We run a soft-robotics teaching laboratory and take demonstrators to courses and open days. We need a small, untethered soft legged robot, largely 3D-printed, that visitors can watch and touch while it runs.

1. Quantity: 5 robots a year.
2. It travels on its legs at 100 mm/s or more over dry, hard, level indoor floors, at 15 to 30 °C.
3. It needs no programming, remote control or adjustment. Staff switch it on and set it down. One hand switch stops everything.
4. The soft part of a leg must never press on a finger with more than 5 N.
5. It carries its own 3.7 V rechargeable supply, runs 0.9 hours on a charge and draws no more than 1.5 W on average. Our chargers take a two-pole keyed plug with 2 mm pitch.
6. Standing, it fits a case tray 110 mm long, 100 mm wide and 80 mm high. It weighs no more than 100 g.
7. It will often land on its nose. It must take six times its own weight there without damage.
8. Soft legs wear out. Staff must be able to change one whole leg by hand, without soldering and without disturbing the drive. The battery must also come off by hand.
9. The maker is a small filament-printing workshop. One technician does all the assembly with hand tools, and there are no moulds. Anything that cannot be printed or made by hand from sheet must be a catalogue item.

The designer's answer:

## What the floor and the visitors ask

At the 100 g limit the robot weighs 0.98 N, so a nose landing is 5.9 N. I assume that one front support may take all of it.

At 2 hops a second, 100 mm/s needs 50 mm a hop. A 45° hop of that length takes ½ × 0.98 N × 50 mm = 25 mJ.

The 5 N touch limit caps pressure times leg area. It must hold at the highest pressure that the air source can reach, not only at working pressure.

## Getting a gait without a controller

| Choice | Alternative | Why it loses | Chosen |
|---|---|---|---|
| Stepping | Controller and a valve for each leg | Adds a board, valves and software to maintain | A flat tube bent until it kinks; steady air rolls the kink to the open end, and a new one forms |
| Air supply | One pump for both legs | The same pump gives each leg half the flow, so about 1 hop/s | One pump a leg |
| Channel, flat width | 14 mm | Blown round it has 62 mm²: 6.2 N at 100 kPa, over the touch limit. Even at the 25 kPa of the relief valve asked for below, a 20 mm finger across its side meets 0.025 × 14 × 20 = 7 N | 10 mm |
| Leg's outlet end | Fixed | The filling tube cannot swing its end forward | Passive hinge |
| Leg material | Cast silicone | Needs a mould | Heat-sealed TPU film |

The kink is the foot. No air line or signal links the two legs, so the body and the floor must bring them into step.

## Sizing the tube and its pump

The channel is 10 mm wide when flat, so its girth is 20 mm and its round area is 20²/4π = 31.8 mm². With 74 mm free between the stems it holds 2.36 mL.

- At an expected peak of 70 kPa, a leg pushes with 0.07 × 31.8 = 2.2 N. Two legs give 4.5 N.
- At the pump's shut pressure of 100 kPa, the push is 3.2 N. I size the structure for this.
- At a mean of 40 kPa, a fill takes 2.36 × 1.4 mL, plus about 0.1 mL pressed into the hose: 3.4 mL of free air. A pump that gives 0.42 L/min there makes 2 fills a second.
- Each fill does 40 kPa × 2.36 mL = 94 mJ of work. Two legs have 189 mJ for the 25 mJ hop, but the share that reaches the floor is unknown.

The pump motor needs an estimated 0.44 W at 9,300 rpm, which is 0.45 mN m against 0.6 mN m rated.

The film is 0.25 mm thick. At 100 kPa each seam carries 0.1 × 3.18 = 0.32 N/mm; the leak test at 1.2 bar loads it to 0.38 N/mm and has to prove it.

## Keeping air and wires off the moving joint

Air enters at the rear socket, which is fixed 29° back from the plate's normal. The front socket swings and vents through an open fitting. So no hose or wire crosses a hinge.

The arm swings from 18° back to 65° forward. At the rear the two sockets meet. At the front, flats 4 to 5.5 mm ahead of the pivot meet the plate, 5.5 mm above it. Friction would need a coefficient of 4/5.5 = 0.73 to wedge the arm there, well above that of PETG on PETG.

## A hinge that a tight nut cannot lock

A plain screw through a printed fork would clamp the cheeks onto the fin as its nut is tightened. I use a shoulder screw, ground 4 × 12 mm. Its nut pulls a washer against the end of the shoulder. The fork is 11.7 mm wide, so 0.3 mm of end play remains.

The arm turns on two acetal bushes, 8.7 mm apart. The leg acts 19.75 mm to the side of the fork's middle. At 2.2 N the bushes carry 6.1 and 3.9 N, and drag is 10 N × 0.12 × 2 mm = 2.4 N mm. The full tube should pass about 7 N mm in bending; that is an estimate to be tested.

At 3.2 N the more heavily loaded bush carries 8.9 N, or 0.8 MPa.

## Body, pumps and nose

A plate of 44 × 40 × 2.5 mm carries everything. Its holes lie on a 5 mm grid, and every deck screw uses one. Two fins below it carry the hinges and the rear bracket.

The pumps lie outboard at ±28 mm, close to the legs' planes at ±33.5 mm. This leaves the middle free for plug, wires and switch. The cell lies across the front.

Two curled hooks catch the nose. Their section is 5 × 3.6 mm with rounded edges, a modulus of about 9.6 mm³. One hook taking 5.9 N, 20.5 mm ahead of the plate's edge, sees 13 MPa along its layers.

## Materials and processes for five a year

| Pieces | Material | Process | What it asks of the shape |
|---|---|---|---|
| Chassis | PETG | Filament print, deck down | Fins stand up without support; pivot seats reamed to 4.03 mm |
| Rear bracket, hinge arms | PETG | Filament print, bar and socket down | Forks stand up; bush seats reamed in line, bracket holes drilled |
| Pump bridge | PETG | Filament print on its rear face | Layers run round the clamps; ears need support |
| Balance hooks | PETG | Filament print on the side | Layers follow the curl |
| Switch holder | PETG | Filament print on its foot | Tabs need support |
| Four pouch sheets | TPU film | Cut by hand, heat-sealed flat | One plain strip, 85 × 14 mm, serves all four |

Bought parts are the pumps, luer fittings, stems, silicone hose, bushes, fasteners, tapes, a cable tie, a 460 mAh cell, wire, plug, socket and switch. Plug, socket and switch are rated 2 A, because both motors starting together may draw 1.5 A.

All five soldered wires pass one cable tie on the switch holder, which keeps pull off the joints.

## Assembly and changing a leg

1. Screw hooks, bridge and switch holder to the chassis.
2. Clamp on the rear bracket, press in the bushes and hang the arms. Check that they swing freely.
3. Fit the luer fittings, then the wired pumps and the switch. Tie the wires.
4. Seal each leg flat on the bench, bond and tape its stems, and leak-test it at 1.2 bar.
5. Bend each leg into its loop, push its stems onto the cones and turn the lock nuts tight.
6. Push on the hoses, press the cell onto its reclosable pad and plug it in.

A worn leg comes off at its two rotating lock nuts. Hose, pump and wiring stay in place.

## Check against the brief

| Target | Verdict |
|---|---|
| 5 a year | Prints, hand-cut film and bought parts suit it. Open: the film needs a heated seal plate, which is no hand tool. Either you agree to its purchase, or the seams must be made with a hand sealing iron |
| Catalogue items | To be tested: pump and switch are specified by rating and size, and the relief valve by its pressure, but not yet found in a catalogue |
| 100 mm/s | To be tested: 2 hops/s is calculated for a mean of 40 kPa, which the relief valve asked for below will not allow, and the 50 mm hop is not proven. Speed must be measured on a dry, hard floor at both 15 and 30 °C, as the film is stiffer when cool |
| No programming or adjustment; one switch | Met in layout: nothing to set, and the switch cuts both pumps. That the legs fall into step is to be tested |
| 5 N on a finger | Missed in one case: the push along the tube is 3.2 N at 100 kPa, but a finger trapped against its side, flattening 5 mm of its length, already meets 0.1 × 10 × 5 = 5 N, and a wider contact more. Each hose needs a relief valve that keeps the widest finger contact under 5 N; for a finger 20 mm wide across the tube that means at most 5 / (10 × 20) = 0.025 N/mm², or 25 kPa, and a finger lying along the tube must be measured, as it may call for less. This is below the 40 kPa mean for which the gait is sized, and merely lifting the robot on two legs takes 0.98 / (2 × 31.8) = 0.015 N/mm², or 15 kPa, so the setting has to be tested and may cost speed |
| 3.7 V, charger plug | Met: one 3.7 V cell with a two-pole keyed plug, 2 mm pitch. Its make and polarity must be matched to your chargers before ordering |
| 1.5 W average | To be tested: the pump is specified for 3.7 V and no more than 0.2 A at 40 kPa, so two draw at most 2 × 0.2 × 3.7 = 1.48 W. Two 3 V pumps at 0.25 A each would draw 0.5 × 3.7 = 1.85 W on this cell. A pump that keeps to 0.2 A has yet to be found, and may give less air and slow the gait |
| 0.9 h | Met by calculation, if the pumps keep within 1.5 W: 3.7 V × 0.46 Ah / 1.5 W = 1.13 h from a new cell, and 0.91 h when it is down to 80%. A 380 mAh cell, 2 g lighter and 1.3 mm thinner, would give 0.94 h new but only 0.75 h by then |
| 110 × 100 × 80 mm | Met as modelled: about 94 × 87 × 68 mm. The relief valves and hinge guards must keep within the 13 mm left in width |
| 100 g | Met as modelled: 79 g, or about 88 g if the prints come out fully solid. That leaves 12 g for the relief valves and hinge guards, which have yet to be weighed |
| Nose landing | One landing holds by calculation: 13 MPa on one hook, and about 5.9 × 32.5 / 12 = 16 MPa at the plate's weakest row of holes if only half its width takes the load, against about 45 MPa for PETG along its layers. Frequent landings are not shown: 2 hops/s for 0.9 h can bring 6,480, and the hole edges raise the stress. Hook and plate need a fatigue test; if the plate cracks, it must be thicker and lose its unused front holes |
| Leg and battery changed by hand | Battery met: reclosable pad and plug. Leg met as modelled, with two lock nuts; the hinge guards still to be drawn must leave these within reach |

The weak spots:

- The pump is specified by flow and pressure, and no catalogue type is chosen yet. A weaker one slows the gait directly.
- The heat seams depend on the technician, so every leg needs its leak test.
- Nothing keys the stems. The seams are lined up with the hinge by eye.
- The hinge stops close on small gaps near the pivot, which can pinch skin. A printed guard at each hinge must keep fingers out of both gaps over the whole swing; its shape has to be worked out so that the lock nuts can still be turned by hand, and it may add width.

The model that follows does not yet include the relief valves and hinge guards asked for above. Both hold up its release, as they protect your visitors' fingers.

design.py (build123d, millimetres) builds the pieces and their assembly, and ends with product, the parts list, where each made piece names the folder of its shop programs. Its other words: bodies: what moves as one, the first standing still; joins: how the copies of a body hold; joints: a tree, each at 0 in the pose drawn; holds_by: the pair that keeps a setting, or hand, or load; lifted: off the floor for this move; stops: copies that meet at the end of a range; loops: pins that close a linkage; cables: drawn only; order: each copy with the way it comes from, and how far; show: about six seconds of the product at work; along: threaded on before the wire is fixed; slings: cloth or cord fast to two bodies; bends: pressed aside as the other moves; in_place: wound, tied or threaded where it sits; yearly: how many are made in a year; spec: the ratings, loads, sizes and flows of such a product; drives: what moves each axis; balances: it walks, flies, swims or balances. Part 1 of 2:

FILE: design.py
"""Untethered hopping robot with two self-oscillating pouch limbs.

Each pump blows steadily into one flat tube. The tube kinks, the air rolls the kink to the
outlet, and the kink is the foot. Sizes are in the body's frame: X forward, Y to the left,
Z up, with the origin midway between the two hinge screws.
"""
import math
from collections import namedtuple
from functools import cache

from build123d import *


# Stance on the floor
PITCH = 15
ROLL = -2.5
HINGE_HEIGHT = 34.8

# Screws: thread, pitch, head diameter, key, nut across flats, height of its hexagon and over its insert, clearance hole
Screw = namedtuple("Screw", "d pitch head key flats nut lock hole")
M2 = Screw(2, 0.4, 3.8, 1.5, 4, 1.6, 2.2, 2.4)
M3 = Screw(3, 0.5, 5.5, 2.5, 5.5, 2.4, 4, 3.3)
DECK_SCREW_L = 8
SHORT_SCREW_L = 6
BRACKET_SCREW_L = 14
WASHER_D, WASHER_BORE, WASHER_T = 7, 3.2, 0.5  # ISO 7089 M3
POCKET_PLAY, POCKET_DEPTH = 0.1, 1.5  # the nuts are drawn into these pockets, which keep them from turning
HEAD_PLAY = 0.3
LEAD_IN = 0.3

# Chassis
PLATE_REAR, PLATE_FRONT, PLATE_W = -17, 27, 40
PLATE_LOW, PLATE_T = 5.5, 2.5
PLATE_REAR_R, PLATE_FRONT_R = 7, 4
DECK = PLATE_LOW + PLATE_T
GRID, GRID_ROWS, GRID_COLUMNS = 5, range(-2, 5), range(-3, 4)  # holes under the cell and the bridge
FIN_Y, FIN_T, FIN_R = 13, 3.5, 8.6
FIN_REAR, FIN_FRONT, FIN_BACK, FIN_WAIST = -16, 10, -4.5, -3
BRACKET_X, BRACKET_Z = -10, 1.5

# Rear bracket and hinge arms; SOCKET_TOP and SOCKET_LOW count from their screws
LIMB_Y = 33.5
RAKE = 29
SWING_BACK, SWING_FORWARD = -18, 65
SOCKET_TOP, SOCKET_LOW = 8, 13
SOCKET_FLATS, SOCKET_CORNER_R, SOCKET_BORE = 13, 3, 6.7
BAR_W, WEB_W = 7, 8
CHEEK_T = 3
BRACKET_HUB_R, BRACKET_HEEL, BRACKET_BLEND = 4.5, 6, 2
ARM_HUB_R, GUSSET, FORK_DEPTH = 4.7, 4, 9.6
STOP_FROM, STOP_TO = 4, 5.5  # flat on the cheeks that meets the plate at the end of the forward swing, too far ahead to wedge
CLAMP_SLOT = FIN_T + 0.2  # a push fit, which the bracket's screws close

# Hinges: a shoulder screw is a slip fit in a pad of the fin, and the arm swings on it in two bushes, one in each cheek
PIVOT_D, PIVOT_L, PIVOT_HEAD, PIVOT_THREAD_L = 4, 12, 6, 5  # its ground shoulder
BUSH_D, BUSH_PLAY, END_PLAY = 5.5, 0.05, 0.3
SEAT_L, SEAT_R, SEAT_PLAY, PRESS = 5, 4.5, 0.03, 0.03
PIVOT_SEAT, BUSH_SEAT = PIVOT_D + SEAT_PLAY, BUSH_D - PRESS
HINGE_Y = FIN_Y + (SEAT_L - FIN_T) / 2
FORK_W = PIVOT_L - END_PLAY
HINGE_SLOT = FORK_W - 2 * CHEEK_T

# Balance hooks
HOOK_Y = 3 * GRID
HOOK_SCREWS_X = (3 * GRID, 4 * GRID)
HOOK_T, HOOK_W, HOOK_EDGE_R, HOOK_TIP_R = 3.6, 5, 1, 0.9
HOOK_RUN, HOOK_NECK_R, HOOK_NECK, HOOK_SHIN = 13, 13, 70, 7.5
HOOK_CURL_R, HOOK_CURL = 5.2, 212
FOOT_L, FOOT_W, FOOT_T = 14.5, 9, 3

# Pumps; their own Z runs along the shaft from the motor's face
PUMP_X, PUMP_Y, PUMP_Z = -3.5, 28, 17
HEAD_W, HEAD_H, HEAD_R = 11, 18, 1.5
NECK_L = 4
BASE_L, CASING_L, SHEET_T, VALVE_PLATE_L, COVER_L = 5.5, 6, 0.6, 3.2, 2.7
SHEET_Z = BASE_L + CASING_L
VALVE_PLATE_Z = SHEET_Z + SHEET_T
COVER_Z = VALVE_PLATE_Z + VALVE_PLATE_L
HEAD_L = COVER_Z + COVER_L
TIE_PITCH, TIE_D, TIE_HEAD, TIE_L = (7.4, 14.8), 1.2, 2.1, 13
NOZZLE_D, NOZZLE_L, NOZZLE_BORE, OUTLET_OFFSET = 2.8, 4.3, 1.6, 5
MOTOR_D, MOTOR_FLATS, CAN_L, CAN_WALL, CAP_L = 12, 10, 13.2, 0.5, 1.4
MOTOR_BOSS_D, MOTOR_BOSS_L = 4, 0.8
TERMINAL_OFFSET, TERMINAL_L, SOLDER_R = 4.7, 1.3, 0.85
SHAFT_D, SHAFT_BORE, CRANK_R = 1, 1.06, 0.8
ARMATURE_D, ARMATURE_L, ARMATURE_Z, COMMUTATOR_D = 7.4, 7, -9, 2.4
ROOM_W, ROOM_H = 6.4, 13
BLOCK_T, BLOCK_L, BLOCK_Z = 4, 6.5, 4.5
CUP_L, CUP_WALL, CUP_PAD, VALVE_OFFSET, SHEET_SQUEEZE = 5.7, 0.4, 1.9, 5.5, 0.12

# Pump bridge
BRIDGE_X, BRIDGE_L, BRIDGE_T, CLAMP_L = 0.5, 12.5, 4, 13.5
BRIDGE_HOLES, BRIDGE_FLOOR = [(GRID, 0), (2 * GRID, 0)], 1.8  # heads sunk
CLAMP_WALL, CLAMP_FLOOR, CLAMP_SLIT = 1.8, 2.5, 0.8
CLAMP_PLAY, CLAMP_HEADROOM = 0.1, 0.4  # the jaws spring open across, but not in height
EAR_T, EAR_TOP, EAR_SCREW_Z = 2.8, 34.2, 30.5
EAR_X = BRIDGE_X + CLAMP_L / 2
EAR_SEAT = CLAMP_SLIT / 2 + EAR_T - POCKET_DEPTH

# Slide switch and its holder
SWITCH_X, SWITCH_Z, SWITCH_HOLES = -16.3, 23.5, 15
SWITCH_L, SWITCH_W, SWITCH_H, SWITCH_SHEET = 10.4, 5.6, 5, 0.4
FLANGE_L, KNOB, KNOB_H, SWITCH_TRAVEL = 19.5, 3, 4.5, 3
SWITCH_BASE_T, SWITCH_PIN_L, SWITCH_PIN_W, SWITCH_PIN_T = 0.8, 2.5, 1.8, 0.5
HOLDER_SCREW_X, HOLDER_PLAY = -GRID, 0.3
MIDDLE_HOLES = [*BRIDGE_HOLES, (HOLDER_SCREW_X, 0)]
HOLDER_W, HOLDER_T, HOLDER_GAP = 22, 3, 10.8
POST_X, POST_T, TAB_L, TAB_T = -13.3, 4, 6.5, 3.4
ANCHOR_W, ANCHOR_H, ANCHOR_R, ANCHOR_RAMP = 3, 1.9, 0.5, 60  # a bar in the foot's rear edge, for the cable tie
STRAP_W, STRAP_T, STRAP_PLAY, STRAP_HEAD = 1.8, 0.8, 0.3, (3.2, 3.2, 2.6)
ANCHOR_Z = DECK + HOLDER_T - ANCHOR_H / 2

# Cell and its two-pole connector
CELL_X, CELL_W, CELL_L, CELL_T = 22.3, 17.5, 37, 7.3
CELL_END, CELL_EDGE_R, CELL_NOSE_R = 8, 1.2, 2.6
CORDS, CORD_PITCH, CORD_W, CORD_H = 9, 1.7, 0.4, 0.15  # ribs of the filament tape that runs over the cell and round its end
PAD_X, PAD_L, PAD_W, PAD_T, PAD_R = 20, 12.7, 24, 4, 1  # PAD_T: both halves, mated
CONNECTOR_X, CONNECTOR_Y, CONNECTOR_Z = -4.2, -8, 15.5
CONNECTOR_W, CONNECTOR_H, POLE_PITCH = 6, 3.8, 2
CONNECTOR_L, PLUG_L, PLUG_IN, CONNECTOR_WALL = 6, 7, 3, 0.5
WIRE_D, CELL_LEAD_D = 0.9, 1.1  # 28 and 26 AWG

# Luer lock fittings, ISO 80369-7; their own Z runs up from the socket's lower face
BULKHEAD_D, BULKHEAD_PITCH, BULKHEAD_L = 6.35, 0.907, 7.5  # 1/4-28 UNF
LUER_TIP, LUER_TAPER, LUER_THREAD = 4, 0.06, 7.8
LUER_ROOT, LUER_L, FITTING_BORE = -4.5, 9, 1.5
SHOULDER_D, SHOULDER_T, SKIRT_D, RIM_D, RIM_T = 9.8, 1, 9.2, 10.4, 1
COLLAR_D, COLLAR_L, COLLAR_RIBS = 10.7, 11, 10
SWIVEL_D, SWIVEL_BEAD_D, SWIVEL_Z, SWIVEL_PLAY = 5, 6.2, -3, 0.1  # the lock nut turns behind a bead of the fitting
RING_D, RING_T, RING_LOBES = 10.2, 2, 10
BARB_ROOT, BARB_L, BARB_SHANK_D, BARB_D, BARB_CONE_L = 10, 5, 2.4, 2.9, 2.5
HUB_TOP, HUB_LOW, HUB_D, LUG_L = -6.5, -14.5, 5.4, 2.5
STEM_D, STEM_BORE, STEM_END = 3.4, 2.2, -20.5
STEM_BARB_D, STEM_BARB_L, STEM_BARB_BACK = 4, 2.5, 0.4
WRAP_D, WRAP_W, WRAP_FLARE, WRAP_TURNS, WRAP_STEP = 5.8, 7.4, 1.4, 3, 0.1

# Pouch tube, as it is cut and sealed flat: four like strips of TPU film. At each end the seams widen, and narrow the channel to a neck
FILM_T = 0.25
TUBE_L = 74  # free between the stems
CHANNEL_W, SEAM_W = 10, 2
POUCH_W = CHANNEL_W + 2 * SEAM_W
NECK_LAP, SHOULDER_L, GLUE = 5.5, 2.5, 0.05
NECK_W = math.pi * (STEM_D / 2 + GLUE)
NECK_SEAM_W = (POUCH_W - NECK_W) / 2
PLEAT_W = NECK_SEAM_W / 3  # under the tape the wide seams are folded in three; drawn solid

# The same tube in place. It is limp: it gets this shape only once it is fitted, from the stems, the sockets and the air.
# Its fill is the angle through which the air arches a sheet, from seam to crown: 0 is flat, 90 is round.
STEM_TIP = SOCKET_LOW - STEM_END
MOUTH = STEM_TIP - NECK_LAP
BARB = STEM_TIP - STEM_BARB_L
SHOULDER = STEM_TIP + SHOULDER_L
KINK_R, KINK_BACK, KINK_FORWARD = 1.3, -35, 20
# From the heel kink on there is no pressure, and the tube lies flat. It is shut until the air rolls the kink on; drawn just open
GAP_W, GAP_FILL = 4, 24
# Two moments of the cycle: hinge angle, curl and fill of the shank, arch of the sole, and the toe's length from the outlet stem
Limb = namedtuple("Limb", "swing curl shank_fill arch toe")
RIGHT = Limb(35, 33, 75, 6.5, 2.5)
LEFT = Limb(55, 20, 30, -14, 4.5)
SHANK_FULL, SHANK_SWELL = 0.7, (0.85, 1, 1, 0.8)  # the share of the shank that is full, and shares of its fill at even steps
# A sheet across the tube: the width that stands open, the flat border at each side, the fill, and the plies of film in that border
Section = namedtuple("Section", "open border fill plies")
NECK = Section(NECK_W, PLEAT_W, 90, NECK_SEAM_W / PLEAT_W)
ON_BARB = NECK._replace(open=math.pi * (STEM_BARB_D / 2 + GLUE))  # the film stretches over the barb
AT_TIP = Section(NECK_W, SEAM_W, 90, NECK_SEAM_W / SEAM_W)
FLAT = Section(GAP_W, (POUCH_W - GAP_W) / 2, GAP_FILL, 1)

# Hoses, from the outlet nozzle round the clamp to the rear barb
HOSE_D, HOSE_BORE, HOSE_SWELL = 4, 2, 0.4
RIGHT_HOSE = [(25.5, -30.5, 12), (27.5, -35.5, 12.2), (25, -40.5, 12.5), (19.5, -42, 13.2), (13, -41.2, 14.2), (3.5, -39, 14.8), (-3, -36.6, 11.7)]
LEFT_HOSE = [(25.5, 30.5, 19), (28, 36, 12), (23, 40.5, 7), (11, 41, 7), (0, 38.5, 9.5), (-5.5, 35, 8.2)]

ON_FLOOR = (Align.CENTER, Align.CENTER, Align.MIN)
HANGING = (Align.CENTER, Align.CENTER, Align.MAX)


def side_plane(y):
    """A sketch plane at that Y, with the body's X and Z as its axes."""
    return Plane.XZ.offset(-y)


def toward(angle):
    """The way in the side plane that lies this many degrees forward of straight down."""
    return Vector(math.sin(math.radians(angle)), 0, -math.cos(math.radians(angle)))


# ---------------------------------------------------------------- printed pieces

def nut_pocket(size, turn=0):
    with BuildSketch() as pocket:
        RegularPolygon((size.flats + POCKET_PLAY) / 2, 6, major_radius=False, rotation=turn)
    return pocket.sketch


def mouths(part, bore):
    return [e for e in part.edges().filter_by(GeomType.CIRCLE) if abs(e.radius - bore / 2) < 0.01]


def fin():
    """The left fin: it carries a hinge arm on its keel, and a fork of the rear bracket behind it."""
    root = PLATE_LOW + 1
    corners = [(FIN_REAR, FIN_WAIST), (FIN_BACK, FIN_WAIST), (FIN_BACK, -FIN_R)]
    with BuildPart() as plate:
        with BuildSketch(Plane.XZ) as outline:
            with BuildLine():
                Polyline((FIN_R, 0), (FIN_FRONT, root), (FIN_REAR, root), *corners, (0, -FIN_R))
                CenterArc((0, 0), FIN_R, -90, 90)
            make_face()
            for corner, radius in zip(corners, (4.5, 2, 2)):
                fillet(outline.vertices().sort_by_distance(corner)[0], radius)
            with Locations((BRACKET_X, BRACKET_Z)):
                Circle(M3.hole / 2, mode=Mode.SUBTRACT)
        extrude(amount=FIN_T / 2, both=True)
        chamfer([edge for face in plate.faces().filter_by(Axis.Y) for edge in face.edges()], LEAD_IN)
        with BuildSketch(Plane.XZ):  # the pad lengthens the pivot screw's seat toward the limb, and runs up to the plate as a rib
            Circle(SEAT_R)
            Rectangle(2 * SEAT_R, root, align=(Align.CENTER, Align.MIN))
        extrude(amount=FIN_T / 2 - SEAT_L)
        chamfer(plate.faces().sort_by(Axis.Y)[-1].edges(), LEAD_IN)
        with BuildSketch(Plane.XZ):
            Circle(PIVOT_SEAT / 2)
        extrude(amount=SEAT_L, both=True, mode=Mode.SUBTRACT)
        chamfer(mouths(plate, PIVOT_SEAT), LEAD_IN)
    return plate.part


def make_chassis():
    """Perforated plate with two fins beneath."""
    with BuildPart() as chassis:
        with BuildSketch(Plane.XY.offset(PLATE_LOW)) as plate:
            with Locations(((PLATE_REAR + PLATE_FRONT) / 2, 0)):
                Rectangle(PLATE_FRONT - PLATE_REAR, PLATE_W)
            fillet(plate.vertices().group_by(Axis.X)[0], PLATE_REAR_R)
            fillet(plate.vertices().group_by(Axis.X)[-1], PLATE_FRONT_R)
            holes = [(row * GRID, column * GRID) for row in GRID_ROWS for column in GRID_COLUMNS]
            with Locations([(x, y) for x, y in holes if abs(y) <= GRID or x > FIN_FRONT]):
                Circle(M2.hole / 2, mode=Mode.SUBTRACT)
        extrude(amount=PLATE_T)
        chamfer(chassis.faces().sort_by(Axis.Z)[-1].outer_wire().edges(), LEAD_IN)
        with Locations((0, FIN_Y)):
            add(fin())
        mirror(about=Plane.XZ)
        with BuildSketch(Plane.XY.offset(PLATE_LOW)):
            with Locations(MIDDLE_HOLES):
                add(nut_pocket(M2, 30))
        extrude(amount=POCKET_DEPTH, mode=Mode.SUBTRACT)
    return chassis.part


def socket_bar(width, start, sockets):
    """Plan of a bar from Y = start to its eight-sided sockets."""
    ends = [start, *sockets]
    with BuildSketch() as plan:
        with Locations([(0, y) for y in sockets]):
            RegularPolygon(SOCKET_FLATS / 2, 8, major_radius=False, rotation=22.5)
        with Locations((0, (min(ends) + max(ends)) / 2)):
            Rectangle(width, max(ends) - min(ends))
        fillet([v for v in plan.vertices() if abs(v.Y) > LIMB_Y - SOCKET_FLATS], SOCKET_CORNER_R)
        with Locations([(0, y) for y in sockets]):
            Circle(SOCKET_BORE / 2, mode=Mode.SUBTRACT)
    return plan.sketch


def cheek_planes(fin_y, slot):
    return [side_plane(fin_y + side * (slot + CHEEK_T) / 2) for side in (-1, 1)]


def blend(y, side, radius):
    """Section of the fillet between the top of a bar and the face of a cheek at that Y."""
    with BuildSketch() as corner:
        with Locations((y + side * radius / 2, radius / 2 - SOCKET_TOP)):
            Rectangle(radius, radius)
        with Locations((y + side * radius, radius - SOCKET_TOP)):
            Circle(radius, mode=Mode.SUBTRACT)
    return corner.sketch


def rear_stop():
    """The plane on which a hinged socket meets the fixed one at the end of the backward swing; its Z points forward."""
    middle = (SOCKET_TOP + SOCKET_LOW) / 2
    fixed, hinged = Vector(BRACKET_X, 0, BRACKET_Z) + toward(-RAKE) * middle, toward(SWING_BACK) * middle
    return Plane((fixed + hinged) / 2, x_dir=(0, 1, 0), z_dir=toward(90 + (SWING_BACK - RAKE) / 2)).location


def make_rear_bracket():
    """Crossbar with both fixed sockets; the heels of its forks bear under the plate and set the rake."""
    under_plate = Rot(0, 0, RAKE) * Pos(0, PLATE_LOW - BRACKET_Z)
    heel = [(under_plate * Pos(x, 0)).position for x in (0, -BRACKET_HEEL)]
    with BuildPart() as bracket:
        with BuildSketch(Plane.XY.offset(-SOCKET_LOW)):
            add(socket_bar(BAR_W, 0, (-LIMB_Y, LIMB_Y)))
        extrude(amount=SOCKET_LOW - SOCKET_TOP)
        chamfer(mouths(bracket, SOCKET_BORE), LEAD_IN)
        with Locations((Pos(BRACKET_X, 0, BRACKET_Z) * Rot(0, RAKE, 0)).inverse() * rear_stop()):  # stop faces
            Box(3 * LIMB_Y, SOCKET_FLATS, SOCKET_FLATS, align=ON_FLOOR, mode=Mode.SUBTRACT)
        with BuildSketch(*cheek_planes(FIN_Y, CLAMP_SLOT), *cheek_planes(-FIN_Y, CLAMP_SLOT)):
            Circle(BRACKET_HUB_R)
            Polygon((-BAR_W / 2, -SOCKET_LOW), (BAR_W / 2, -SOCKET_LOW), (BAR_W / 2, -SOCKET_TOP), (BRACKET_HUB_R, 0),
                    *[(p.X, p.Y) for p in heel], align=None)
            with Locations(under_plate):
                Rectangle(3 * BRACKET_HEEL, BRACKET_HEEL, align=(Align.CENTER, Align.MIN), mode=Mode.SUBTRACT)
            Circle(M3.hole / 2, mode=Mode.SUBTRACT)
        extrude(amount=CHEEK_T / 2, both=True)
        # the slots run on into the bar, which gives as the screws draw the cheeks onto the fins
        with Locations([(0, side * FIN_Y, -FORK_DEPTH) for side in (-1, 1)]):
            Box(BAR_W, CLAMP_SLOT, FORK_DEPTH, align=ON_FLOOR, mode=Mode.SUBTRACT)
        with BuildSketch(Plane.YZ):
            add([blend(y + side * (CLAMP_SLOT / 2 + CHEEK_T), side, BRACKET_BLEND) for y in (-FIN_Y, FIN_Y) for side in (-1, 1)])
        extrude(amount=BAR_W / 2, both=True)
        with BuildSketch(*[side_plane(side * (FIN_Y - CLAMP_SLOT / 2 - CHEEK_T)) for side in (-1, 1)]):
            add(nut_pocket(M3, RAKE))
        extrude(amount=POCKET_DEPTH, both=True, mode=Mode.SUBTRACT)
    return bracket.part


def make_left_hinge_arm():
    """Fork, web and socket for the limb's outlet end. The fin guides the cheeks, and they keep the pivot screw between its head and washer."""
    inner, outer = (HINGE_Y + side * FORK_W / 2 for side in (-1, 1))
    stop = [(Rot(0, 0, -SWING_FORWARD) * Pos(x, PLATE_LOW)).position for x in (STOP_TO, STOP_FROM)]
    with BuildPart() as arm:
        with BuildSketch(Plane.XY.offset(-SOCKET_LOW)):
            add(socket_bar(WEB_W, inner, (LIMB_Y,)))
        extrude(amount=SOCKET_LOW - SOCKET_TOP)
        chamfer(mouths(arm, SOCKET_BORE), LEAD_IN)
        with Locations(Rot(0, SWING_BACK, 0) * rear_stop()):  # stop face
            Box(3 * LIMB_Y, SOCKET_FLATS, SOCKET_FLATS, align=HANGING, mode=Mode.SUBTRACT)
        with BuildSketch(*cheek_planes(HINGE_Y, HINGE_SLOT)):
            Circle(ARM_HUB_R)
            Polygon((-WEB_W / 2, -SOCKET_TOP), (WEB_W / 2, -SOCKET_TOP), *[(p.X, p.Y) for p in stop],
                    (2.5, ARM_HUB_R - 0.7), (-ARM_HUB_R, 0), align=None)
            Circle(BUSH_SEAT / 2, mode=Mode.SUBTRACT)
        extrude(amount=CHEEK_T / 2, both=True)
        seats = mouths(arm, BUSH_SEAT)
        chamfer([edge for edge in seats if abs(edge.center().Y - HINGE_Y) > (HINGE_SLOT + CHEEK_T) / 2], 0.2)
        with Locations((0, HINGE_Y, -FORK_DEPTH)):
            Box(WEB_W, HINGE_SLOT, FORK_DEPTH, align=ON_FLOOR, mode=Mode.SUBTRACT)
        with BuildSketch(Plane.YZ):
            add(blend(outer, 1, GUSSET))
        extrude(amount=WEB_W / 2, both=True)
        with BuildSketch(Plane.YZ):  # lead-in for the fin
            with Locations((HINGE_Y, ARM_HUB_R)):
                Trapezoid(HINGE_SLOT + 2 * LEAD_IN, 1, 73, rotation=180, align=ON_FLOOR[1:])
        extrude(amount=WEB_W, both=True, mode=Mode.SUBTRACT)
    return arm.part


def make_right_hinge_arm():
    with BuildPart() as arm:
        add(make_left_hinge_arm())
        mirror(about=Plane.XZ, mode=Mode.REPLACE)
    return arm.part


def make_balance_hook():
    """Passive front limb; its origin is the rear screw, on the face that lies under the plate."""
    with BuildPart() as hook:
        with BuildSketch() as foot:
            with Locations((-FOOT_W / 2, 0)):
                Rectangle(FOOT_L, FOOT_W, align=(Align.MIN, Align.CENTER))
            fillet(foot.vertices().group_by(Axis.X)[0], FOOT_W / 2 - 1)
            fillet(foot.vertices().group_by(Axis.X)[-1], 2)
        extrude(amount=-FOOT_T)
        with BuildLine(Plane.XZ) as spine:
            run = Line((GRID + 3, -HOOK_T / 2), (HOOK_RUN, -HOOK_T / 2))
            neck = JernArc(run @ 1, run % 1, HOOK_NECK_R, -HOOK_NECK)
            shin = Line(neck @ 1, neck @ 1 + (neck % 1) * HOOK_SHIN)
            curl = JernArc(shin @ 1, shin % 1, HOOK_CURL_R, HOOK_CURL)
        with BuildSketch(Plane.YZ.offset(GRID + 3)):
            with Locations((0, -HOOK_T / 2)):
                RectangleRounded(HOOK_W, HOOK_T, HOOK_EDGE_R)
        sweep(path=spine.line)
        tip = Plane.XZ.from_local_coords(curl @ 1)
        fillet(hook.faces().sort_by_distance(tip)[0].edges(), HOOK_TIP_R)
        with Locations((0, 0), (GRID, 0)):
            Hole(M2.hole / 2, FOOT_T)
        with BuildSketch(Plane.XY.offset(-FOOT_T + POCKET_DEPTH)):
            with Locations((0, 0), (GRID, 0)):
                add(nut_pocket(M2, 30))
        extrude(amount=-FOOT_T, mode=Mode.SUBTRACT)
    return hook.part


def make_pump_bridge():
    """Cross bridge with a slit clamp at each end; the screw through the ears draws it onto the pump's head."""
    seat_w, seat_h = HEAD_W + CLAMP_PLAY, HEAD_H + CLAMP_HEADROOM
    ear_r = CLAMP_L / 2
    pumps = [(side * PUMP_Y, PUMP_Z + CLAMP_HEADROOM / 2) for side in (-1, 1)]
    with BuildSketch() as clamps:
        with Locations([(y, z + (CLAMP_WALL - CLAMP_FLOOR) / 2) for y, z in pumps]):
            RectangleRounded(seat_w + 2 * CLAMP_WALL, seat_h + CLAMP_WALL + CLAMP_FLOOR, HEAD_R + 0.5)
    with BuildPart() as bridge:
        with BuildSketch(Plane.YZ.offset(BRIDGE_X)) as outline:
            add(clamps.sketch)
            with Locations((0, DECK)):
                Rectangle(2 * PUMP_Y, BRIDGE_T, align=(Align.CENTER, Align.MIN))
            fillet([v for v in outline.vertices() if abs(v.Y - DECK - BRIDGE_T) < 0.01], 1.5)
        extrude(amount=BRIDGE_L)
        with BuildSketch(Plane.YZ.offset(BRIDGE_X)):
            add(clamps.sketch)
        extrude(amount=CLAMP_L)
        with BuildSketch(side_plane(-PUMP_Y), side_plane(PUMP_Y)):
            with Locations((EAR_X, EAR_TOP - ear_r)):
                Circle(ear_r)
                Rectangle(CLAMP_L, ear_r, align=(Align.CENTER, Align.MAX))
        extrude(amount=CLAMP_SLIT / 2 + EAR_T, both=True)
        with BuildSketch(Plane.YZ.offset(BRIDGE_X)):
            with Locations(pumps):
                RectangleRounded(seat_w, seat_h, HEAD_R)
        extrude(amount=CLAMP_L, mode=Mode.SUBTRACT)
        chamfer([edge for seat in bridge.faces().sort_by(Axis.X)[0].inner_wires() for edge in seat.edges()], LEAD_IN)
        with Locations([(EAR_X, y, z) for y, z in pumps]):
            Box(CLAMP_L, CLAMP_SLIT, EAR_TOP, align=ON_FLOOR, mode=Mode.SUBTRACT)
        for side in (-1, 1):
            ear = Plane((EAR_X, side * PUMP_Y, EAR_SCREW_Z), x_dir=(1, 0, 0), z_dir=(0, -1, 0))
            with BuildSketch(ear):
                Circle(M2.hole / 2)
            extrude(amount=2 * EAR_T, both=True, mode=Mode.SUBTRACT)
            with BuildSketch(ear.offset(EAR_SEAT)):
                Circle((M2.head + HEAD_PLAY) / 2)
            extrude(amount=POCKET_DEPTH, mode=Mode.SUBTRACT)
            with BuildSketch(ear.offset(-EAR_SEAT)):
                add(nut_pocket(M2))
            extrude(amount=-POCKET_DEPTH, mode=Mode.SUBTRACT)
        with Locations([(x, y, DECK + BRIDGE_T) for x, y in BRIDGE_HOLES]):
            CounterBoreHole(M2.hole / 2, (M2.head + HEAD_PLAY) / 2, BRIDGE_T - BRIDGE_FLOOR, BRIDGE_T)
    return bridge.part


def make_switch_holder():
    """Foot with two posts; its front edge lies against the bridge, so one screw holds it square."""
    post_front, tab_rear = POST_X + POST_T, POST_X - TAB_L
    post_w = (HOLDER_W - HOLDER_GAP) / 2
    with BuildPart() as holder:
        with BuildSketch(Plane.XY.offset(DECK)) as foot:
            with Locations((POST_X, 0)):
                Rectangle(BRIDGE_X - HOLDER_PLAY - POST_X, HOLDER_W, align=(Align.MIN, Align.CENTER))
            fillet(foot.vertices().group_by(Axis.X)[-1], 4)
        extrude(amount=HOLDER_T)
        with BuildSketch(*[side_plane(side * (HOLDER_GAP + post_w) / 2) for side in (-1, 1)]) as post:
            Polygon((POST_X, DECK + HOLDER_T), (post_front + 1.5, DECK + HOLDER_T), (post_front, DECK + HOLDER_T + 1.5),
                    (post_front, SWITCH_Z), (tab_rear, SWITCH_Z), (tab_rear, SWITCH_Z - TAB_T), (POST_X, SWITCH_Z - TAB_T), align=None)
            fillet(post.vertices().group_by(Axis.Y)[-1].sort_by(Axis.X)[-1], 3)
        extrude(amount=post_w / 2, both=True)
        with BuildSketch(Plane.XZ):  # the tie goes down in front of the bar, and a ramp leads its tail out under it
            ramp = POST_X + ANCHOR_W + STRAP_T / 2
            Polygon((POST_X, DECK), (ramp, DECK), (ramp + HOLDER_T / math.tan(math.radians(ANCHOR_RAMP)), DECK + HOLDER_T),
                    (POST_X, DECK + HOLDER_T), align=None)
            with Locations((POST_X, ANCHOR_Z)):
                RectangleRounded(2 * ANCHOR_W, ANCHOR_H, ANCHOR_R, mode=Mode.SUBTRACT)
        extrude(amount=STRAP_W / 2 + STRAP_PLAY, both=True, mode=Mode.SUBTRACT)
        with Locations([(SWITCH_X, side * SWITCH_HOLES / 2, SWITCH_Z) for side in (-1, 1)]):
            Hole(M2.hole / 2, TAB_T)
        with BuildSketch(Plane.XY.offset(SWITCH_Z - TAB_T)):
            with Locations([(SWITCH_X, side * SWITCH_HOLES / 2) for side in (-1, 1)]):
                add(nut_pocket(M2, 30))  # a corner toward the switch, so that all six flats stand
        extrude(amount=POCKET_DEPTH, mode=Mode.SUBTRACT)
        with Locations((HOLDER_SCREW_X, 0, DECK + HOLDER_T)):
            Hole(M2.hole / 2, HOLDER_T)
    return holder.part


# ---------------------------------------------------------------- pouch limbs

def limb_plane(limb):
    """The plane through both mouths of a limb; the inlet is its origin."""
    inlet = Vector(BRACKET_X, 0, BRACKET_Z) + toward(-RAKE) * MOUTH
    across = (toward(limb.swing) * MOUTH - inlet).normalized()
    return Plane(inlet, x_dir=across, z_dir=across.cross(Vector(0, 1, 0)))


def bend(start, heading, radius, angle):
    """An arc in the side plane; a positive angle turns from down to forward."""
    centre = start + heading.rotate(Axis.Y, -math.copysign(90, angle)) * radius
    return Edge.make_three_point_arc(*[centre + (start - centre).rotate(Axis.Y, -angle * k / 2) for k in range(3)])


def seam_line(limb, shank_l):
    """Shank, heel kink, sole and toe kink, from the inlet's shoulder on."""
    down, out = toward(-RAKE), toward(limb.swing)
    shank = bend(Vector(BRACKET_X, 0, BRACKET_Z) + down * SHOULDER, down, shank_l / math.radians(limb.curl), limb.curl)
    heel_centre, toe_end = shank @ 1 + toward(limb.curl - RAKE + 90) * KINK_R, out * (STEM_TIP + limb.toe)
    chord = toe_end + toward(limb.swing - 90) * KINK_R - heel_centre
    course = 90 + math.degrees(math.atan2(chord.Z, chord.X))
    heel = bend(shank @ 1, shank % 1, KINK_R, course + limb.arch - limb.curl + RAKE)
    toe = bend(toe_end, out, KINK_R, course - limb.arch - 180 - limb.swing)
    toe = Edge.make_three_point_arc(toe @ 1, toe @ 0.5, toe @ 0)
    return shank, heel, Edge.make_tangent_arc(heel @ 1, heel % 1, toe @ 0), toe


@cache
def shank_length(limb):
    """How far the heel kink has rolled: the shank takes up what sole and toe leave of the tube."""
    length = CHANNEL_W
    for _ in range(12):
        length += (TUBE_L - SHOULDER_L - limb.toe - sum(edge.length for edge in seam_line(limb, length))) / 1.5
    return length


def limb_spans(limb):
    """The seam line from inlet to outlet, span by span, each with its sections at even steps."""
    def end(root, axis, free, last):
        stations, sections = (MOUTH, BARB - STEM_BARB_BACK, BARB, STEM_TIP, STEM_TIP + free), [NECK, NECK, ON_BARB, AT_TIP, last]
        return [(root + axis * a, root + axis * b, sections[k:k + 2]) for k, (a, b) in enumerate(zip(stations, stations[1:]))]

    shank, *slack = seam_line(limb, shank_length(limb))
    blown = [Section(CHANNEL_W, SEAM_W, limb.shank_fill * share, 1) for share in SHANK_SWELL]
    spans = [*[(Edge.make_line(a, b), pair) for a, b, pair in end(Vector(BRACKET_X, 0, BRACKET_Z), toward(-RAKE), SHOULDER_L, blown[0])],
             (shank.trim(0, SHANK_FULL), blown), (shank.trim(SHANK_FULL, 1), [blown[-1], FLAT]), *[(edge, [FLAT] * 7) for edge in slack],
             *[(Edge.make_line(b, a), pair[::-1]) for a, b, pair in end(Vector(), toward(limb.swing), limb.toe, FLAT)[::-1]]]
    return [(limb_plane(limb).to_local_coords(edge), sections) for edge, sections in spans]


def sheet_section(section, side):
    """One sheet across the tube: a flat border, an arch, a flat border. Its width round the arch stays, so the tube narrows as it fills."""
    fill, thick = math.radians(section.fill), section.plies * FILM_T
    radius = section.open / 2 / fill
    half, rise = radius * math.sin(fill), radius * (1 - math.cos(fill))
    foot = math.sqrt((radius + FILM_T) ** 2 - (radius - rise + thick) ** 2)
    t, edge = side * thick, half + section.border
    with BuildSketch() as outline:
        with BuildLine():
            Polyline((-half, 0), (-edge, 0), (-edge, t), (-foot, t))
            ThreePointArc((-foot, t), (0, side * (rise + FILM_T)), (foot, t))
            Polyline((foot, t), (edge, t), (edge, 0), (half, 0))
            ThreePointArc((half, 0), (0, side * rise), (-half, 0))
        make_face()
    return outline.sketch.face()


def pouch_sheet(limb, side):
    """The inner (side 1) or outer (side -1) sheet of a limb, as the air and the sockets hold it."""
    with BuildPart() as sheet:
        for edge, sections in limb_spans(limb):
            steps = [k / (len(sections) - 1) for k in range(len(sections))]
            loft([Plane(edge @ step, x_dir=(0, 1, 0), z_dir=edge % step) * sheet_section(section, side)
                  for step, section in zip(steps, sections)])
    return sheet.part


def make_right_inner_pouch_sheet():
    return pouch_sheet(RIGHT, 1)


def make_right_outer_pouch_sheet():
    return pouch_sheet(RIGHT, -1)


def make_left_inner_pouch_sheet():
    return pouch_sheet(LEFT, 1)


def make_left_outer_pouch_sheet():
    return pouch_sheet(LEFT, -1)


# ---------------------------------------------------------------- bought: air fittings and hoses

def turned(*profile):
    """A solid of revolution about Z from (radius, z) corners."""
    with BuildPart() as part:
        with BuildSketch(Plane.XZ):
            Polygon(*profile, align=None)
        revolve(axis=Axis.Z)
    return part.part


def luer_radius(z):
    """The 6% cone of ISO 80369-7."""
    return (LUER_TIP + LUER_TAPER * (z - LUER_ROOT + LUER_L)) / 2


def luer_fitting(*top):
    bore, tip = FITTING_BORE / 2, LUER_ROOT - LUER_L
    return turned((bore, tip), (luer_radius(tip), tip), (luer_radius(LUER_ROOT), LUER_ROOT), (SWIVEL_BEAD_D / 2, SWIVEL_Z),
                  (SWIVEL_D / 2, SWIVEL_Z), (SWIVEL_D / 2, -SHOULDER_T), (SHOULDER_D / 2, -SHOULDER_T), (SHOULDER_D / 2, 0),
                  (BULKHEAD_D / 2, 0), (BULKHEAD_D / 2, BULKHEAD_L - 0.4), (BULKHEAD_D / 2 - 0.4, BULKHEAD_L), *top, (bore, top[-1][1]))


def make_inlet_fitting():
    tip = BARB_ROOT + BARB_L
    return luer_fitting((HOSE_D / 2, BULKHEAD_L), (HOSE_D / 2, BARB_ROOT), (BARB_SHANK_D / 2, BARB_ROOT),
                        (BARB_SHANK_D / 2, tip - BARB_CONE_L), (BARB_D / 2, tip - BARB_CONE_L), (HOSE_BORE / 2, tip))


def make_outlet_fitting():
    """The same fitting with its barb cut off: the limb vents here."""
    return luer_fitting((HOSE_D / 2, BULKHEAD_L), (HOSE_D / 2, BULKHEAD_L + 0.6))


def make_luer_nut():
    """Turns on the fitting and draws the stem onto the cone, so a limb goes on and comes off whole, without being twisted."""
    top, rim, eye = -SHOULDER_T - SWIVEL_PLAY, -SHOULDER_T - COLLAR_L, SWIVEL_D / 2 + SWIVEL_PLAY
    return turned((eye, top), (eye, SWIVEL_Z), (LUER_THREAD / 2, SWIVEL_Z), (LUER_THREAD / 2, rim - RIM_T), (RIM_D / 2 - LEAD_IN, rim - RIM_T),
                  (RIM_D / 2, rim - RIM_T + LEAD_IN), (RIM_D / 2, rim), (SKIRT_D / 2, rim), (SKIRT_D / 2, top))


def make_luer_collar():
    with BuildPart() as collar:
        with BuildSketch(Plane.XY.offset(-SHOULDER_T - SWIVEL_PLAY)):
            Circle(COLLAR_D / 2)
            with PolarLocations(COLLAR_D / 2 + 2.6, COLLAR_RIBS):
                Circle(2.9, mode=Mode.SUBTRACT)
            Circle(SKIRT_D / 2, mode=Mode.SUBTRACT)
        extrude(amount=SWIVEL_PLAY - COLLAR_L)
    return collar.part


def make_lock_ring():
    with BuildPart() as ring:
        Cylinder(RING_D / 2, RING_T, align=ON_FLOOR)
        chamfer(ring.edges().sort_by(Axis.Z)[-1], 0.4)
        with PolarLocations(RING_D / 2 + 1.7, RING_LOBES):
            Cylinder(2, RING_T, align=ON_FLOOR, mode=Mode.SUBTRACT)
        Cylinder(BULKHEAD_D / 2, RING_T, align=ON_FLOOR, mode=Mode.SUBTRACT)
    return ring.part


def barb_line(extra=0):
    """The spigot from its root to its tip, as (radius, z), with so much added all round."""
    barb, r = STEM_END + STEM_BARB_L, STEM_D / 2 + extra
    return [(r, STEM_END + NECK_LAP), (r, barb + STEM_BARB_BACK), (STEM_BARB_D / 2 + extra, barb), (r, STEM_END)]


def make_stem():
    """Female luer lock hub with a barbed spigot, which the neck of the pouch covers from root to tip."""
    floor = LUER_ROOT - LUER_L - 0.2
    with BuildPart() as stem:
        add(turned((HUB_D / 2, HUB_LOW), (HUB_D / 2, HUB_TOP - LUG_L), (LUER_THREAD / 2, HUB_TOP - LUG_L), (LUER_THREAD / 2, HUB_TOP),
                   (luer_radius(HUB_TOP), HUB_TOP), (luer_radius(floor), floor), (STEM_BORE / 2, floor - 0.6),
                   (STEM_BORE / 2, STEM_END), *barb_line()[::-1]))
        fillet(stem.edges().group_by(Axis.Z)[0].sort_by(SortBy.RADIUS)[-1], 0.4)  # the film folds over this edge
    return stem.part


def make_seal_wrap():
    """Closed turns of stretched tape round the neck of the pouch and its folded seams; they bind the film behind the barb."""
    turn_l = (HUB_LOW - STEM_END) / WRAP_TURNS
    with BuildPart() as wrap:
        for k in range(WRAP_TURNS):
            for z, step in ((HUB_LOW - k * turn_l, WRAP_STEP), (HUB_LOW - (k + 1) * turn_l, 0)):
                with BuildSketch(Plane.XY.offset(z)):
                    Ellipse(WRAP_D / 2 - step, (WRAP_W + WRAP_FLARE * (HUB_LOW - z) / (HUB_LOW - STEM_END)) / 2 - step)
            loft()
        add(turned((0, HUB_LOW), (HUB_D / 2, HUB_LOW), barb_line()[0], *barb_line(GLUE + FILM_T), (0, STEM_END)), mode=Mode.SUBTRACT)
        for (r, z), section in zip(barb_line(GLUE), (NECK, NECK, ON_BARB, AT_TIP)):
            with BuildSketch(Plane.XY.offset(z)):
                Rectangle(2 * section.plies * FILM_T, 2 * (r + section.border))
        loft(ruled=True, mode=Mode.SUBTRACT)
    return wrap.part


def hose(side, loop):
    nozzle = Vector(PUMP_X + HEAD_L, side * PUMP_Y, PUMP_Z + side * OUTLET_OFFSET)
    down = toward(-RAKE)
    barb = Vector(BRACKET_X, side * LIMB_Y, BRACKET_Z) + down * (SOCKET_LOW - BARB_ROOT)
    with BuildPart() as tube:
        with BuildLine() as path:
            first = Line(nozzle, nozzle + Vector(NOZZLE_L, 0, 0))
            last = Line(barb - down * BARB_L, barb)
            Spline(first @ 1, *loop, last @ 0, tangents=(first % 1, down), tangent_scalars=(1, 1))
        with BuildSketch(Plane(nozzle, z_dir=(1, 0, 0))):
            Circle(HOSE_D / 2)
            Circle(HOSE_BORE / 2, mode=Mode.SUBTRACT)
        sweep(path=path.line)
        with Locations(Plane(barb, z_dir=-down)):  # it swells over the barb
            add(turned((HOSE_D / 2 - 0.3, 0.2), (HOSE_D / 2 + HOSE_SWELL, 1), (HOSE_D / 2 + HOSE_SWELL, BARB_L - 1.5), (HOSE_D / 2 - 0.3, BARB_L - 0.2)))
    return tube.part


def make_right_hose():
    return hose(-1, RIGHT_HOSE)


def make_left_hose():
    return hose(1, LEFT_HOSE)


# ---------------------------------------------------------------- bought: diaphragm pump

def motor_section(inset=0):
    with BuildSketch() as section:
        Circle(MOTOR_D / 2 - inset)
        Rectangle(MOTOR_FLATS - 2 * inset, MOTOR_D, mode=Mode.INTERSECT)
    return section.sketch


def head_section(holes=TIE_D + 0.1):
    with BuildSketch() as section:
        RectangleRounded(HEAD_W, HEAD_H, HEAD_R)
        with GridLocations(*TIE_PITCH, 2, 2):
            Circle(holes / 2, mode=Mode.SUBTRACT)
    return section.sketch


def make_motor_can():
    with BuildPart() as can:
        extrude(motor_section(), -CAN_L)
        fillet(can.edges().group_by(Axis.Z)[-1], 0.4)
        with BuildSketch(Plane.XY.offset(-CAN_WALL)):
            add(motor_section(CAN_WALL))
        extrude(amount=-CAN_L, mode=Mode.SUBTRACT)
        Cylinder(MOTOR_BOSS_D / 2, MOTOR_BOSS_L, align=ON_FLOOR)  # sintered sleeve bearing
        Cylinder(SHAFT_BORE / 2, 4 * MOTOR_BOSS_L, mode=Mode.SUBTRACT)
        # dents that hold the magnets, and notches for the cap
        with Locations((0, 0, -CAN_L / 2)), GridLocations(MOTOR_FLATS, 5, 2, 2):
            Box(0.5, 0.7, 3.5, mode=Mode.SUBTRACT)
        with Locations((0, 0, -CAN_L)), GridLocations(MOTOR_FLATS, 0, 2, 1):
            Box(2 * CAN_WALL, 2.4, 2.4, mode=Mode.SUBTRACT)
    return can.part


def make_motor_magnet():
    with BuildPart() as magnet:
        with BuildSketch(Plane.XY.offset(ARMATURE_Z - 0.5)):
            Circle(MOTOR_D / 2 - CAN_WALL)
            Circle(ARMATURE_D / 2 + 0.25, mode=Mode.SUBTRACT)
            Rectangle(7, MOTOR_D, align=(Align.CENTER, Align.MIN), mode=Mode.INTERSECT)
        extrude(amount=ARMATURE_L + 1)
    return magnet.part


def make_motor_brush():
    """Solder tag with its bead of solder, and the brush leaf that lies on the commutator."""
    with BuildPart() as brush:
        with Locations((0, TERMINAL_OFFSET, -CAN_L - CAP_L - TERMINAL_L)):
            Box(1.5, 0.3, TERMINAL_L + CAP_L + 2, align=ON_FLOOR)
            with Locations((0, 0, LEAD_IN)):
                Sphere(SOLDER_R)
        with Locations((0, COMMUTATOR_D / 2, -CAN_L + 2)):
            Box(1.5, TERMINAL_OFFSET - COMMUTATOR_D / 2, 0.3, align=(Align.CENTER, Align.MIN, Align.MAX))
    return brush.part


def make_motor_cap():
    with BuildPart() as cap:
        with BuildSketch(Plane.XY.offset(-CAN_L)):
            add(motor_section())
        extrude(amount=-CAP_L)
        with BuildSketch(Plane.XY.offset(-CAN_L)):
            add(motor_section(CAN_WALL))
            Rectangle(MOTOR_FLATS, 2.4)
        extrude(amount=1.2)
        with Locations((0, 0, -CAN_L - CAP_L)):
            Cylinder(MOTOR_BOSS_D / 2, MOTOR_BOSS_L, align=HANGING)
            Cylinder(SHAFT_BORE / 2, CAN_L, align=ON_FLOOR, mode=Mode.SUBTRACT)
            with GridLocations(0, 2 * TERMINAL_OFFSET, 1, 2):
                Box(1.5, 0.3, CAN_L, align=ON_FLOOR, mode=Mode.SUBTRACT)
    return cap.part


def make_motor_rotor():
    """Three-pole armature and commutator, with the eccentric on the shaft's end."""
    rear, hub = -CAN_L - CAP_L + 0.1, MOTOR_BOSS_L + 0.1
    with BuildPart() as rotor:
        with BuildSketch(Plane.XY.offset(ARMATURE_Z)):
            Circle(ARMATURE_D / 2)
            with PolarLocations(ARMATURE_D / 2, 3):
                Rectangle(3, 0.8, mode=Mode.SUBTRACT)
        extrude(amount=ARMATURE_L)
        with Locations((0, 0, rear)):
            Cylinder(SHAFT_D / 2, hub - rear, align=ON_FLOOR)
        with Locations((0, 0, ARMATURE_Z)):
            Cylinder(COMMUTATOR_D / 2, CAN_L + ARMATURE_Z - 1.3, align=HANGING)
        with Locations((0, 0, hub)):
            Cylinder(1.6, BLOCK_Z - 0.2 - hub, align=ON_FLOOR)
        with Locations((CRANK_R, 0, hub)):
            Cylinder(SHAFT_D / 2, BLOCK_Z + 3 - hub, align=ON_FLOOR)
    return rotor.part


def make_pump_base():
    with BuildPart() as base:
        extrude(motor_section(), NECK_L)
        with BuildSketch(Plane.XY.offset(NECK_L)):
            add(head_section(TIE_D))
        extrude(amount=BASE_L - NECK_L)
        Cylinder(MOTOR_BOSS_D / 2, BASE_L, align=ON_FLOOR, mode=Mode.SUBTRACT)
        with BuildSketch(Plane.XY.offset(BASE_L)):  # crank room
            RectangleRounded(ROOM_W, BLOCK_T + 4, 1)
        extrude(amount=-NECK_L, mode=Mode.SUBTRACT)
    return base.part


def make_pump_casing():
    with BuildPart() as casing:
        with BuildSketch(Plane.XY.offset(BASE_L)):
            add(head_section())
            RectangleRounded(ROOM_W, ROOM_H, HEAD_R, mode=Mode.SUBTRACT)
        extrude(amount=CASING_L)
    return casing.part


def make_pump_drive_block():
    """The eccentric pin runs in its slot and moves it from cup to cup."""
    with BuildPart() as block:
        with Locations((0, 0, BLOCK_Z)):
            Box(ROOM_W - 0.2, BLOCK_T, BLOCK_L, align=ON_FLOOR)
        with BuildSketch(Plane.XY.offset(BLOCK_Z)):
            SlotCenterToCenter(2 * CRANK_R + 0.4, SHAFT_BORE)
        extrude(amount=3.5, mode=Mode.SUBTRACT)
    return block.part


def make_pump_diaphragm():
    """One rubber sheet with two cups and their inlet flaps."""
    with BuildPart() as diaphragm:
        with BuildSketch(Plane.XY.offset(VALVE_PLATE_Z)):
            add(head_section())
        extrude(amount=-SHEET_T - SHEET_SQUEEZE)
        with BuildSketch(Plane.XY.offset(SHEET_Z)):
            RectangleRounded(ROOM_W, ROOM_H, HEAD_R)
            Rectangle(HEAD_W, BLOCK_T, mode=Mode.SUBTRACT)
        extrude(amount=-CUP_L)
        with BuildSketch(Plane.XY.offset(VALVE_PLATE_Z)):
            RectangleRounded(ROOM_W - 2 * CUP_WALL, ROOM_H - 2 * CUP_WALL, HEAD_R - CUP_WALL)
            Rectangle(HEAD_W, BLOCK_T + 2 * CUP_PAD, mode=Mode.SUBTRACT)
        extrude(amount=-CUP_L - SHEET_T + CUP_WALL, mode=Mode.SUBTRACT)
        with Locations((0, 0, VALVE_PLATE_Z)):
            Box(1.8, BLOCK_T + 2 * CUP_PAD + 2, 0.3, align=HANGING)
    return diaphragm.part


def make_pump_valve_plate():
    with BuildPart() as plate:
        with BuildSketch(Plane.XY.offset(VALVE_PLATE_Z)):
            add(head_section())
            Circle(NOZZLE_BORE / 2, mode=Mode.SUBTRACT)
            with GridLocations(1.3, 2 * VALVE_OFFSET, 3, 2):  # valve stems between their ports
                Circle(0.4, mode=Mode.SUBTRACT)
        extrude(amount=VALVE_PLATE_L)
        with BuildSketch(Plane.XY.offset(VALVE_PLATE_Z)):  # inlet groove to the flaps
            SlotOverall(BLOCK_T + 2 * CUP_PAD + 1.4, 1.2, rotation=90)
        extrude(amount=1, mode=Mode.SUBTRACT)
    return plate.part


def make_pump_outlet_valve():
    return turned((0, -2), (0.4, -2), (0.4, 0), (2, 0), (2, 0.15), (0.6, 0.5), (0, 0.5))

def make_pump_cover():
    """Outlet gallery and both nozzles; the middle one draws the air in."""
    with BuildPart() as cover:
        with BuildSketch(Plane.XY.offset(COVER_Z)):
            add(head_section())
        extrude(amount=COVER_L)
        with BuildSketch(Plane.XY.offset(COVER_Z)):
            SlotOverall(2 * VALVE_OFFSET + 5, 5.2, rotation=90)
            Circle(NOZZLE_D / 2, mode=Mode.SUBTRACT)
        extrude(amount=1.5, mode=Mode.SUBTRACT)
        with Locations((0, 0, HEAD_L), (0, OUTLET_OFFSET, HEAD_L)):
            Cylinder(NOZZLE_D / 2, NOZZLE_L, align=ON_FLOOR)
        chamfer(cover.edges().group_by(Axis.Z)[-1], LEAD_IN)
        with Locations((0, 0, COVER_Z), (0, OUTLET_OFFSET, COVER_Z)):
            Cylinder(NOZZLE_BORE / 2, COVER_L + NOZZLE_L, align=ON_FLOOR, mode=Mode.SUBTRACT)
        with Locations((0, 0, HEAD_L)), GridLocations(*TIE_PITCH, 2, 2):
            Cylinder(TIE_HEAD / 2 + 0.05, 0.7, align=HANGING, mode=Mode.SUBTRACT)
    return cover.part


def make_pump_screw():
    with BuildPart() as screw:
        Cylinder(TIE_D / 2, TIE_L, align=HANGING)
        Cylinder(TIE_HEAD / 2, 0.7, align=ON_FLOOR)
        with Locations((0, 0, 0.7)):
            Box(1.3, 0.3, 0.8, mode=Mode.SUBTRACT)
            Box(0.3, 1.3, 0.8, mode=Mode.SUBTRACT)
    return screw.part


# ---------------------------------------------------------------- bought: electrics

def make_battery_pad():
    """One half of the reclosable tape; its stiff stems keep the cell clear of the screw heads, and the cell peels off by hand."""
    with BuildPart() as pad:
        with BuildSketch():
            RectangleRounded(PAD_L, PAD_W, PAD_R)
        extrude(amount=PAD_T / 2)
    return pad.part


def make_cell():
    """Foil pouch cell, lying on Z = 0 with its length along Y."""
    with BuildPart() as cell:
        with Locations((0, CELL_END / 2)):
            Box(CELL_W, CELL_L - CELL_END, CELL_T, align=ON_FLOOR)
        fillet(cell.edges() - cell.edges().group_by(Axis.Y)[0], CELL_EDGE_R)
        with Locations((0, (CELL_END - CELL_EDGE_R) / 2, CELL_T)), GridLocations(CORD_PITCH, 0, CORDS, 1):
            Box(CORD_W, CELL_L - CELL_END - CELL_EDGE_R, CORD_H, align=ON_FLOOR)
    return cell.part


def make_cell_protection_board():
    with BuildPart() as board:
        with Locations((0, (CELL_END - CELL_L) / 2 + 1, CELL_T / 2)):
            Box(CELL_W - 4, CELL_END - 2, 0.8)
            with GridLocations(5, 0, 3, 1):
                Box(3, 2, 1.4, align=ON_FLOOR)
    return board.part


def make_cell_end_tape():
    """Tape over the cell's tabs and protection board."""
    with BuildPart() as tape:
        with Locations((0, (CELL_END - CELL_L) / 2)):
            Box(CELL_W, CELL_END, CELL_T, align=ON_FLOOR)
        fillet(tape.edges().filter_by(Axis.X).group_by(Axis.Y)[0], CELL_NOSE_R)
        fillet(tape.faces().sort_by(Axis.X)[0].edges().sort_by(Axis.Y)[:-1]
               + tape.faces().sort_by(Axis.X)[-1].edges().sort_by(Axis.Y)[:-1], CELL_EDGE_R)
        with BuildSketch(*[Plane.YZ.offset((k - CORDS // 2) * CORD_PITCH) for k in range(CORDS)]) as cord:
            with Locations((CELL_END - CELL_L / 2, CORD_H)):
                Rectangle(CELL_END + CORD_H, CELL_T, align=(Align.MAX, Align.MIN))
            fillet(cord.vertices().group_by(Axis.X)[0], CELL_NOSE_R)
        extrude(amount=CORD_W / 2, both=True)
        with Locations((0, (CELL_END - CELL_L) / 2 + 1, CELL_T / 2 - 0.4)):
            Box(CELL_W - 4, CELL_END - 2, 1.8, align=ON_FLOOR, mode=Mode.SUBTRACT)
    return tape.part


def plug_section(tight=0):
    """One corner is cut off, so that the plug goes in one way only."""
    with BuildSketch() as section:
        Rectangle(CONNECTOR_W - 2 * CONNECTOR_WALL + tight, CONNECTOR_H - 2 * CONNECTOR_WALL + tight)
        chamfer(section.vertices().group_by(Axis.Y)[-1].sort_by(Axis.X)[-1], 0.7)
    return section.sketch


def make_harness_socket():
    with BuildPart() as socket:
        Box(CONNECTOR_L, CONNECTOR_W, CONNECTOR_H, align=(Align.MAX, Align.CENTER, Align.CENTER))
        with BuildSketch(Plane.YZ):
            add(plug_section())
        extrude(amount=-PLUG_IN, mode=Mode.SUBTRACT)
        with BuildSketch(Plane.YZ.offset(-CONNECTOR_L)):
            with GridLocations(POLE_PITCH, 0, 2, 1):
                Rectangle(1.5, 1.8)
        extrude(amount=0.5, mode=Mode.SUBTRACT)
    return socket.part


def make_battery_plug():
    with BuildPart() as plug:
        with BuildSketch(Plane.YZ.offset(-PLUG_IN)):
            add(plug_section(0.04))
        extrude(amount=PLUG_L)
        with Locations((PLUG_L - PLUG_IN, 0, 0)):
            Box(1, CONNECTOR_W, CONNECTOR_H - 2 * CONNECTOR_WALL, align=(Align.MAX, Align.CENTER, Align.CENTER))
    return plug.part


def make_cable_tie():
    """Drawn tight round the anchor bar and the five wires behind it, with its tail cut off; its origin is the middle of the bar's rear face."""
    with BuildSketch() as room:
        with Locations((-3 * WIRE_D, 0)):
            Rectangle(3 * WIRE_D + ANCHOR_W, ANCHOR_H, align=(Align.MIN, Align.CENTER))
        fillet(room.vertices().group_by(Axis.X)[-1], ANCHOR_R)
        fillet(room.vertices().group_by(Axis.X)[0], WIRE_D)
    with BuildPart() as tie:
        with BuildSketch(Plane.XZ):
            add(room.sketch)
            offset(amount=STRAP_T)
            add(room.sketch, mode=Mode.SUBTRACT)
        extrude(amount=STRAP_W / 2, both=True)
        with Locations((STRAP_HEAD[0] / 2, 0, ANCHOR_H / 2)):
            Box(*STRAP_HEAD, align=ON_FLOOR)
        chamfer(tie.edges().group_by(Axis.Z)[-1], LEAD_IN)
    return tie.part


def make_switch_frame():
    with BuildPart() as frame:
        with BuildSketch():
            RectangleRounded(SWITCH_W, FLANGE_L, 1.5)
            Rectangle(KNOB + 0.2, KNOB + SWITCH_TRAVEL, mode=Mode.SUBTRACT)
            with GridLocations(0, SWITCH_HOLES, 1, 2):
                Circle(M2.hole / 2, mode=Mode.SUBTRACT)
        extrude(amount=SWITCH_SHEET)
        with BuildSketch():
            Rectangle(SWITCH_W, SWITCH_L)
            Rectangle(SWITCH_W - 2 * SWITCH_SHEET, SWITCH_L - 2 * SWITCH_SHEET, mode=Mode.SUBTRACT)
        extrude(amount=SWITCH_BASE_T - SWITCH_H)
        with BuildSketch(Plane.YZ):  # two windows and the notch between them
            with Locations((0, -SWITCH_H + 2.2)), GridLocations(6, 0, 2, 1):
                Rectangle(2.2, 1.2)
            with Locations((0, -SWITCH_H)):
                Rectangle(1.2, 3, align=(Align.CENTER, Align.MIN))
        extrude(amount=SWITCH_W, both=True, mode=Mode.SUBTRACT)
    return frame.part


def make_switch_base():
    with BuildPart() as base:
        with Locations((0, 0, -SWITCH_H)):
            Box(SWITCH_W, SWITCH_L, SWITCH_BASE_T, align=ON_FLOOR)
            Box(SWITCH_W - 2 * SWITCH_SHEET, SWITCH_L - 2 * SWITCH_SHEET, SWITCH_H - 2, align=ON_FLOOR)
    return base.part


def make_switch_pin():
    """Solder lug with an eye for the wire."""
    with BuildPart() as pin:
        with BuildSketch(Plane.XZ) as lug:
            Rectangle(SWITCH_PIN_W, SWITCH_PIN_L, align=(Align.CENTER, Align.MAX))
            fillet(lug.vertices().group_by(Axis.Y)[0], 0.6)
            with Locations((0, SWITCH_PIN_W / 2 - SWITCH_PIN_L)):
                Circle(WIRE_D / 2, mode=Mode.SUBTRACT)
        extrude(amount=SWITCH_PIN_T / 2, both=True)
    return pin.part


def make_switch_slider():
    with BuildPart() as slider:
        Box(KNOB, KNOB, KNOB_H, align=ON_FLOOR)
        chamfer(slider.edges().group_by(Axis.Z)[-1], LEAD_IN)
        Box(SWITCH_W - 2 * SWITCH_SHEET - 0.1, SWITCH_L - 2 * SWITCH_SHEET - SWITCH_TRAVEL, 2, align=HANGING)
    return slider.part


# ---------------------------------------------------------------- bought: screws, nuts and bushes

def cap_screw(size, length):
    """ISO 4762."""
    r, tip = size.d / 2, 0.6 * size.pitch
    with BuildPart() as screw:
        add(turned((0, -length), (r - tip, -length), (r, tip - length), (r, 0), (size.head / 2, 0),
                   (size.head / 2, 0.9 * size.d), (size.head / 2 - 0.08 * size.d, size.d), (0, size.d)))
        with BuildSketch(Plane.XY.offset(size.d)):
            RegularPolygon(size.key / 2, 6, major_radius=False)
        extrude(amount=-0.55 * size.d, mode=Mode.SUBTRACT)
    return screw.part


def locking_nut(size):
    """ISO 10511, with a nylon insert."""
    bore, flat, corner, edge = size.d / 2, size.flats / 2, size.flats * 0.6, size.flats * 0.07
    with BuildPart() as nut:
        with BuildSketch():
            RegularPolygon(flat, 6, major_radius=False)
        extrude(amount=size.lock)
        add(turned((bore, 0), (flat, 0), (corner, edge), (corner, size.nut - edge), (flat - 0.01, size.nut), (0.95 * flat, size.nut),
                   (0.95 * flat, size.lock - 1.5 * edge), (0.8 * flat, size.lock), (bore, size.lock)), mode=Mode.INTERSECT)
    return nut.part


def make_deck_screw():
    return cap_screw(M2, DECK_SCREW_L)


def make_short_screw():
    return cap_screw(M2, SHORT_SCREW_L)


def make_bracket_screw():
    return cap_screw(M3, BRACKET_SCREW_L)
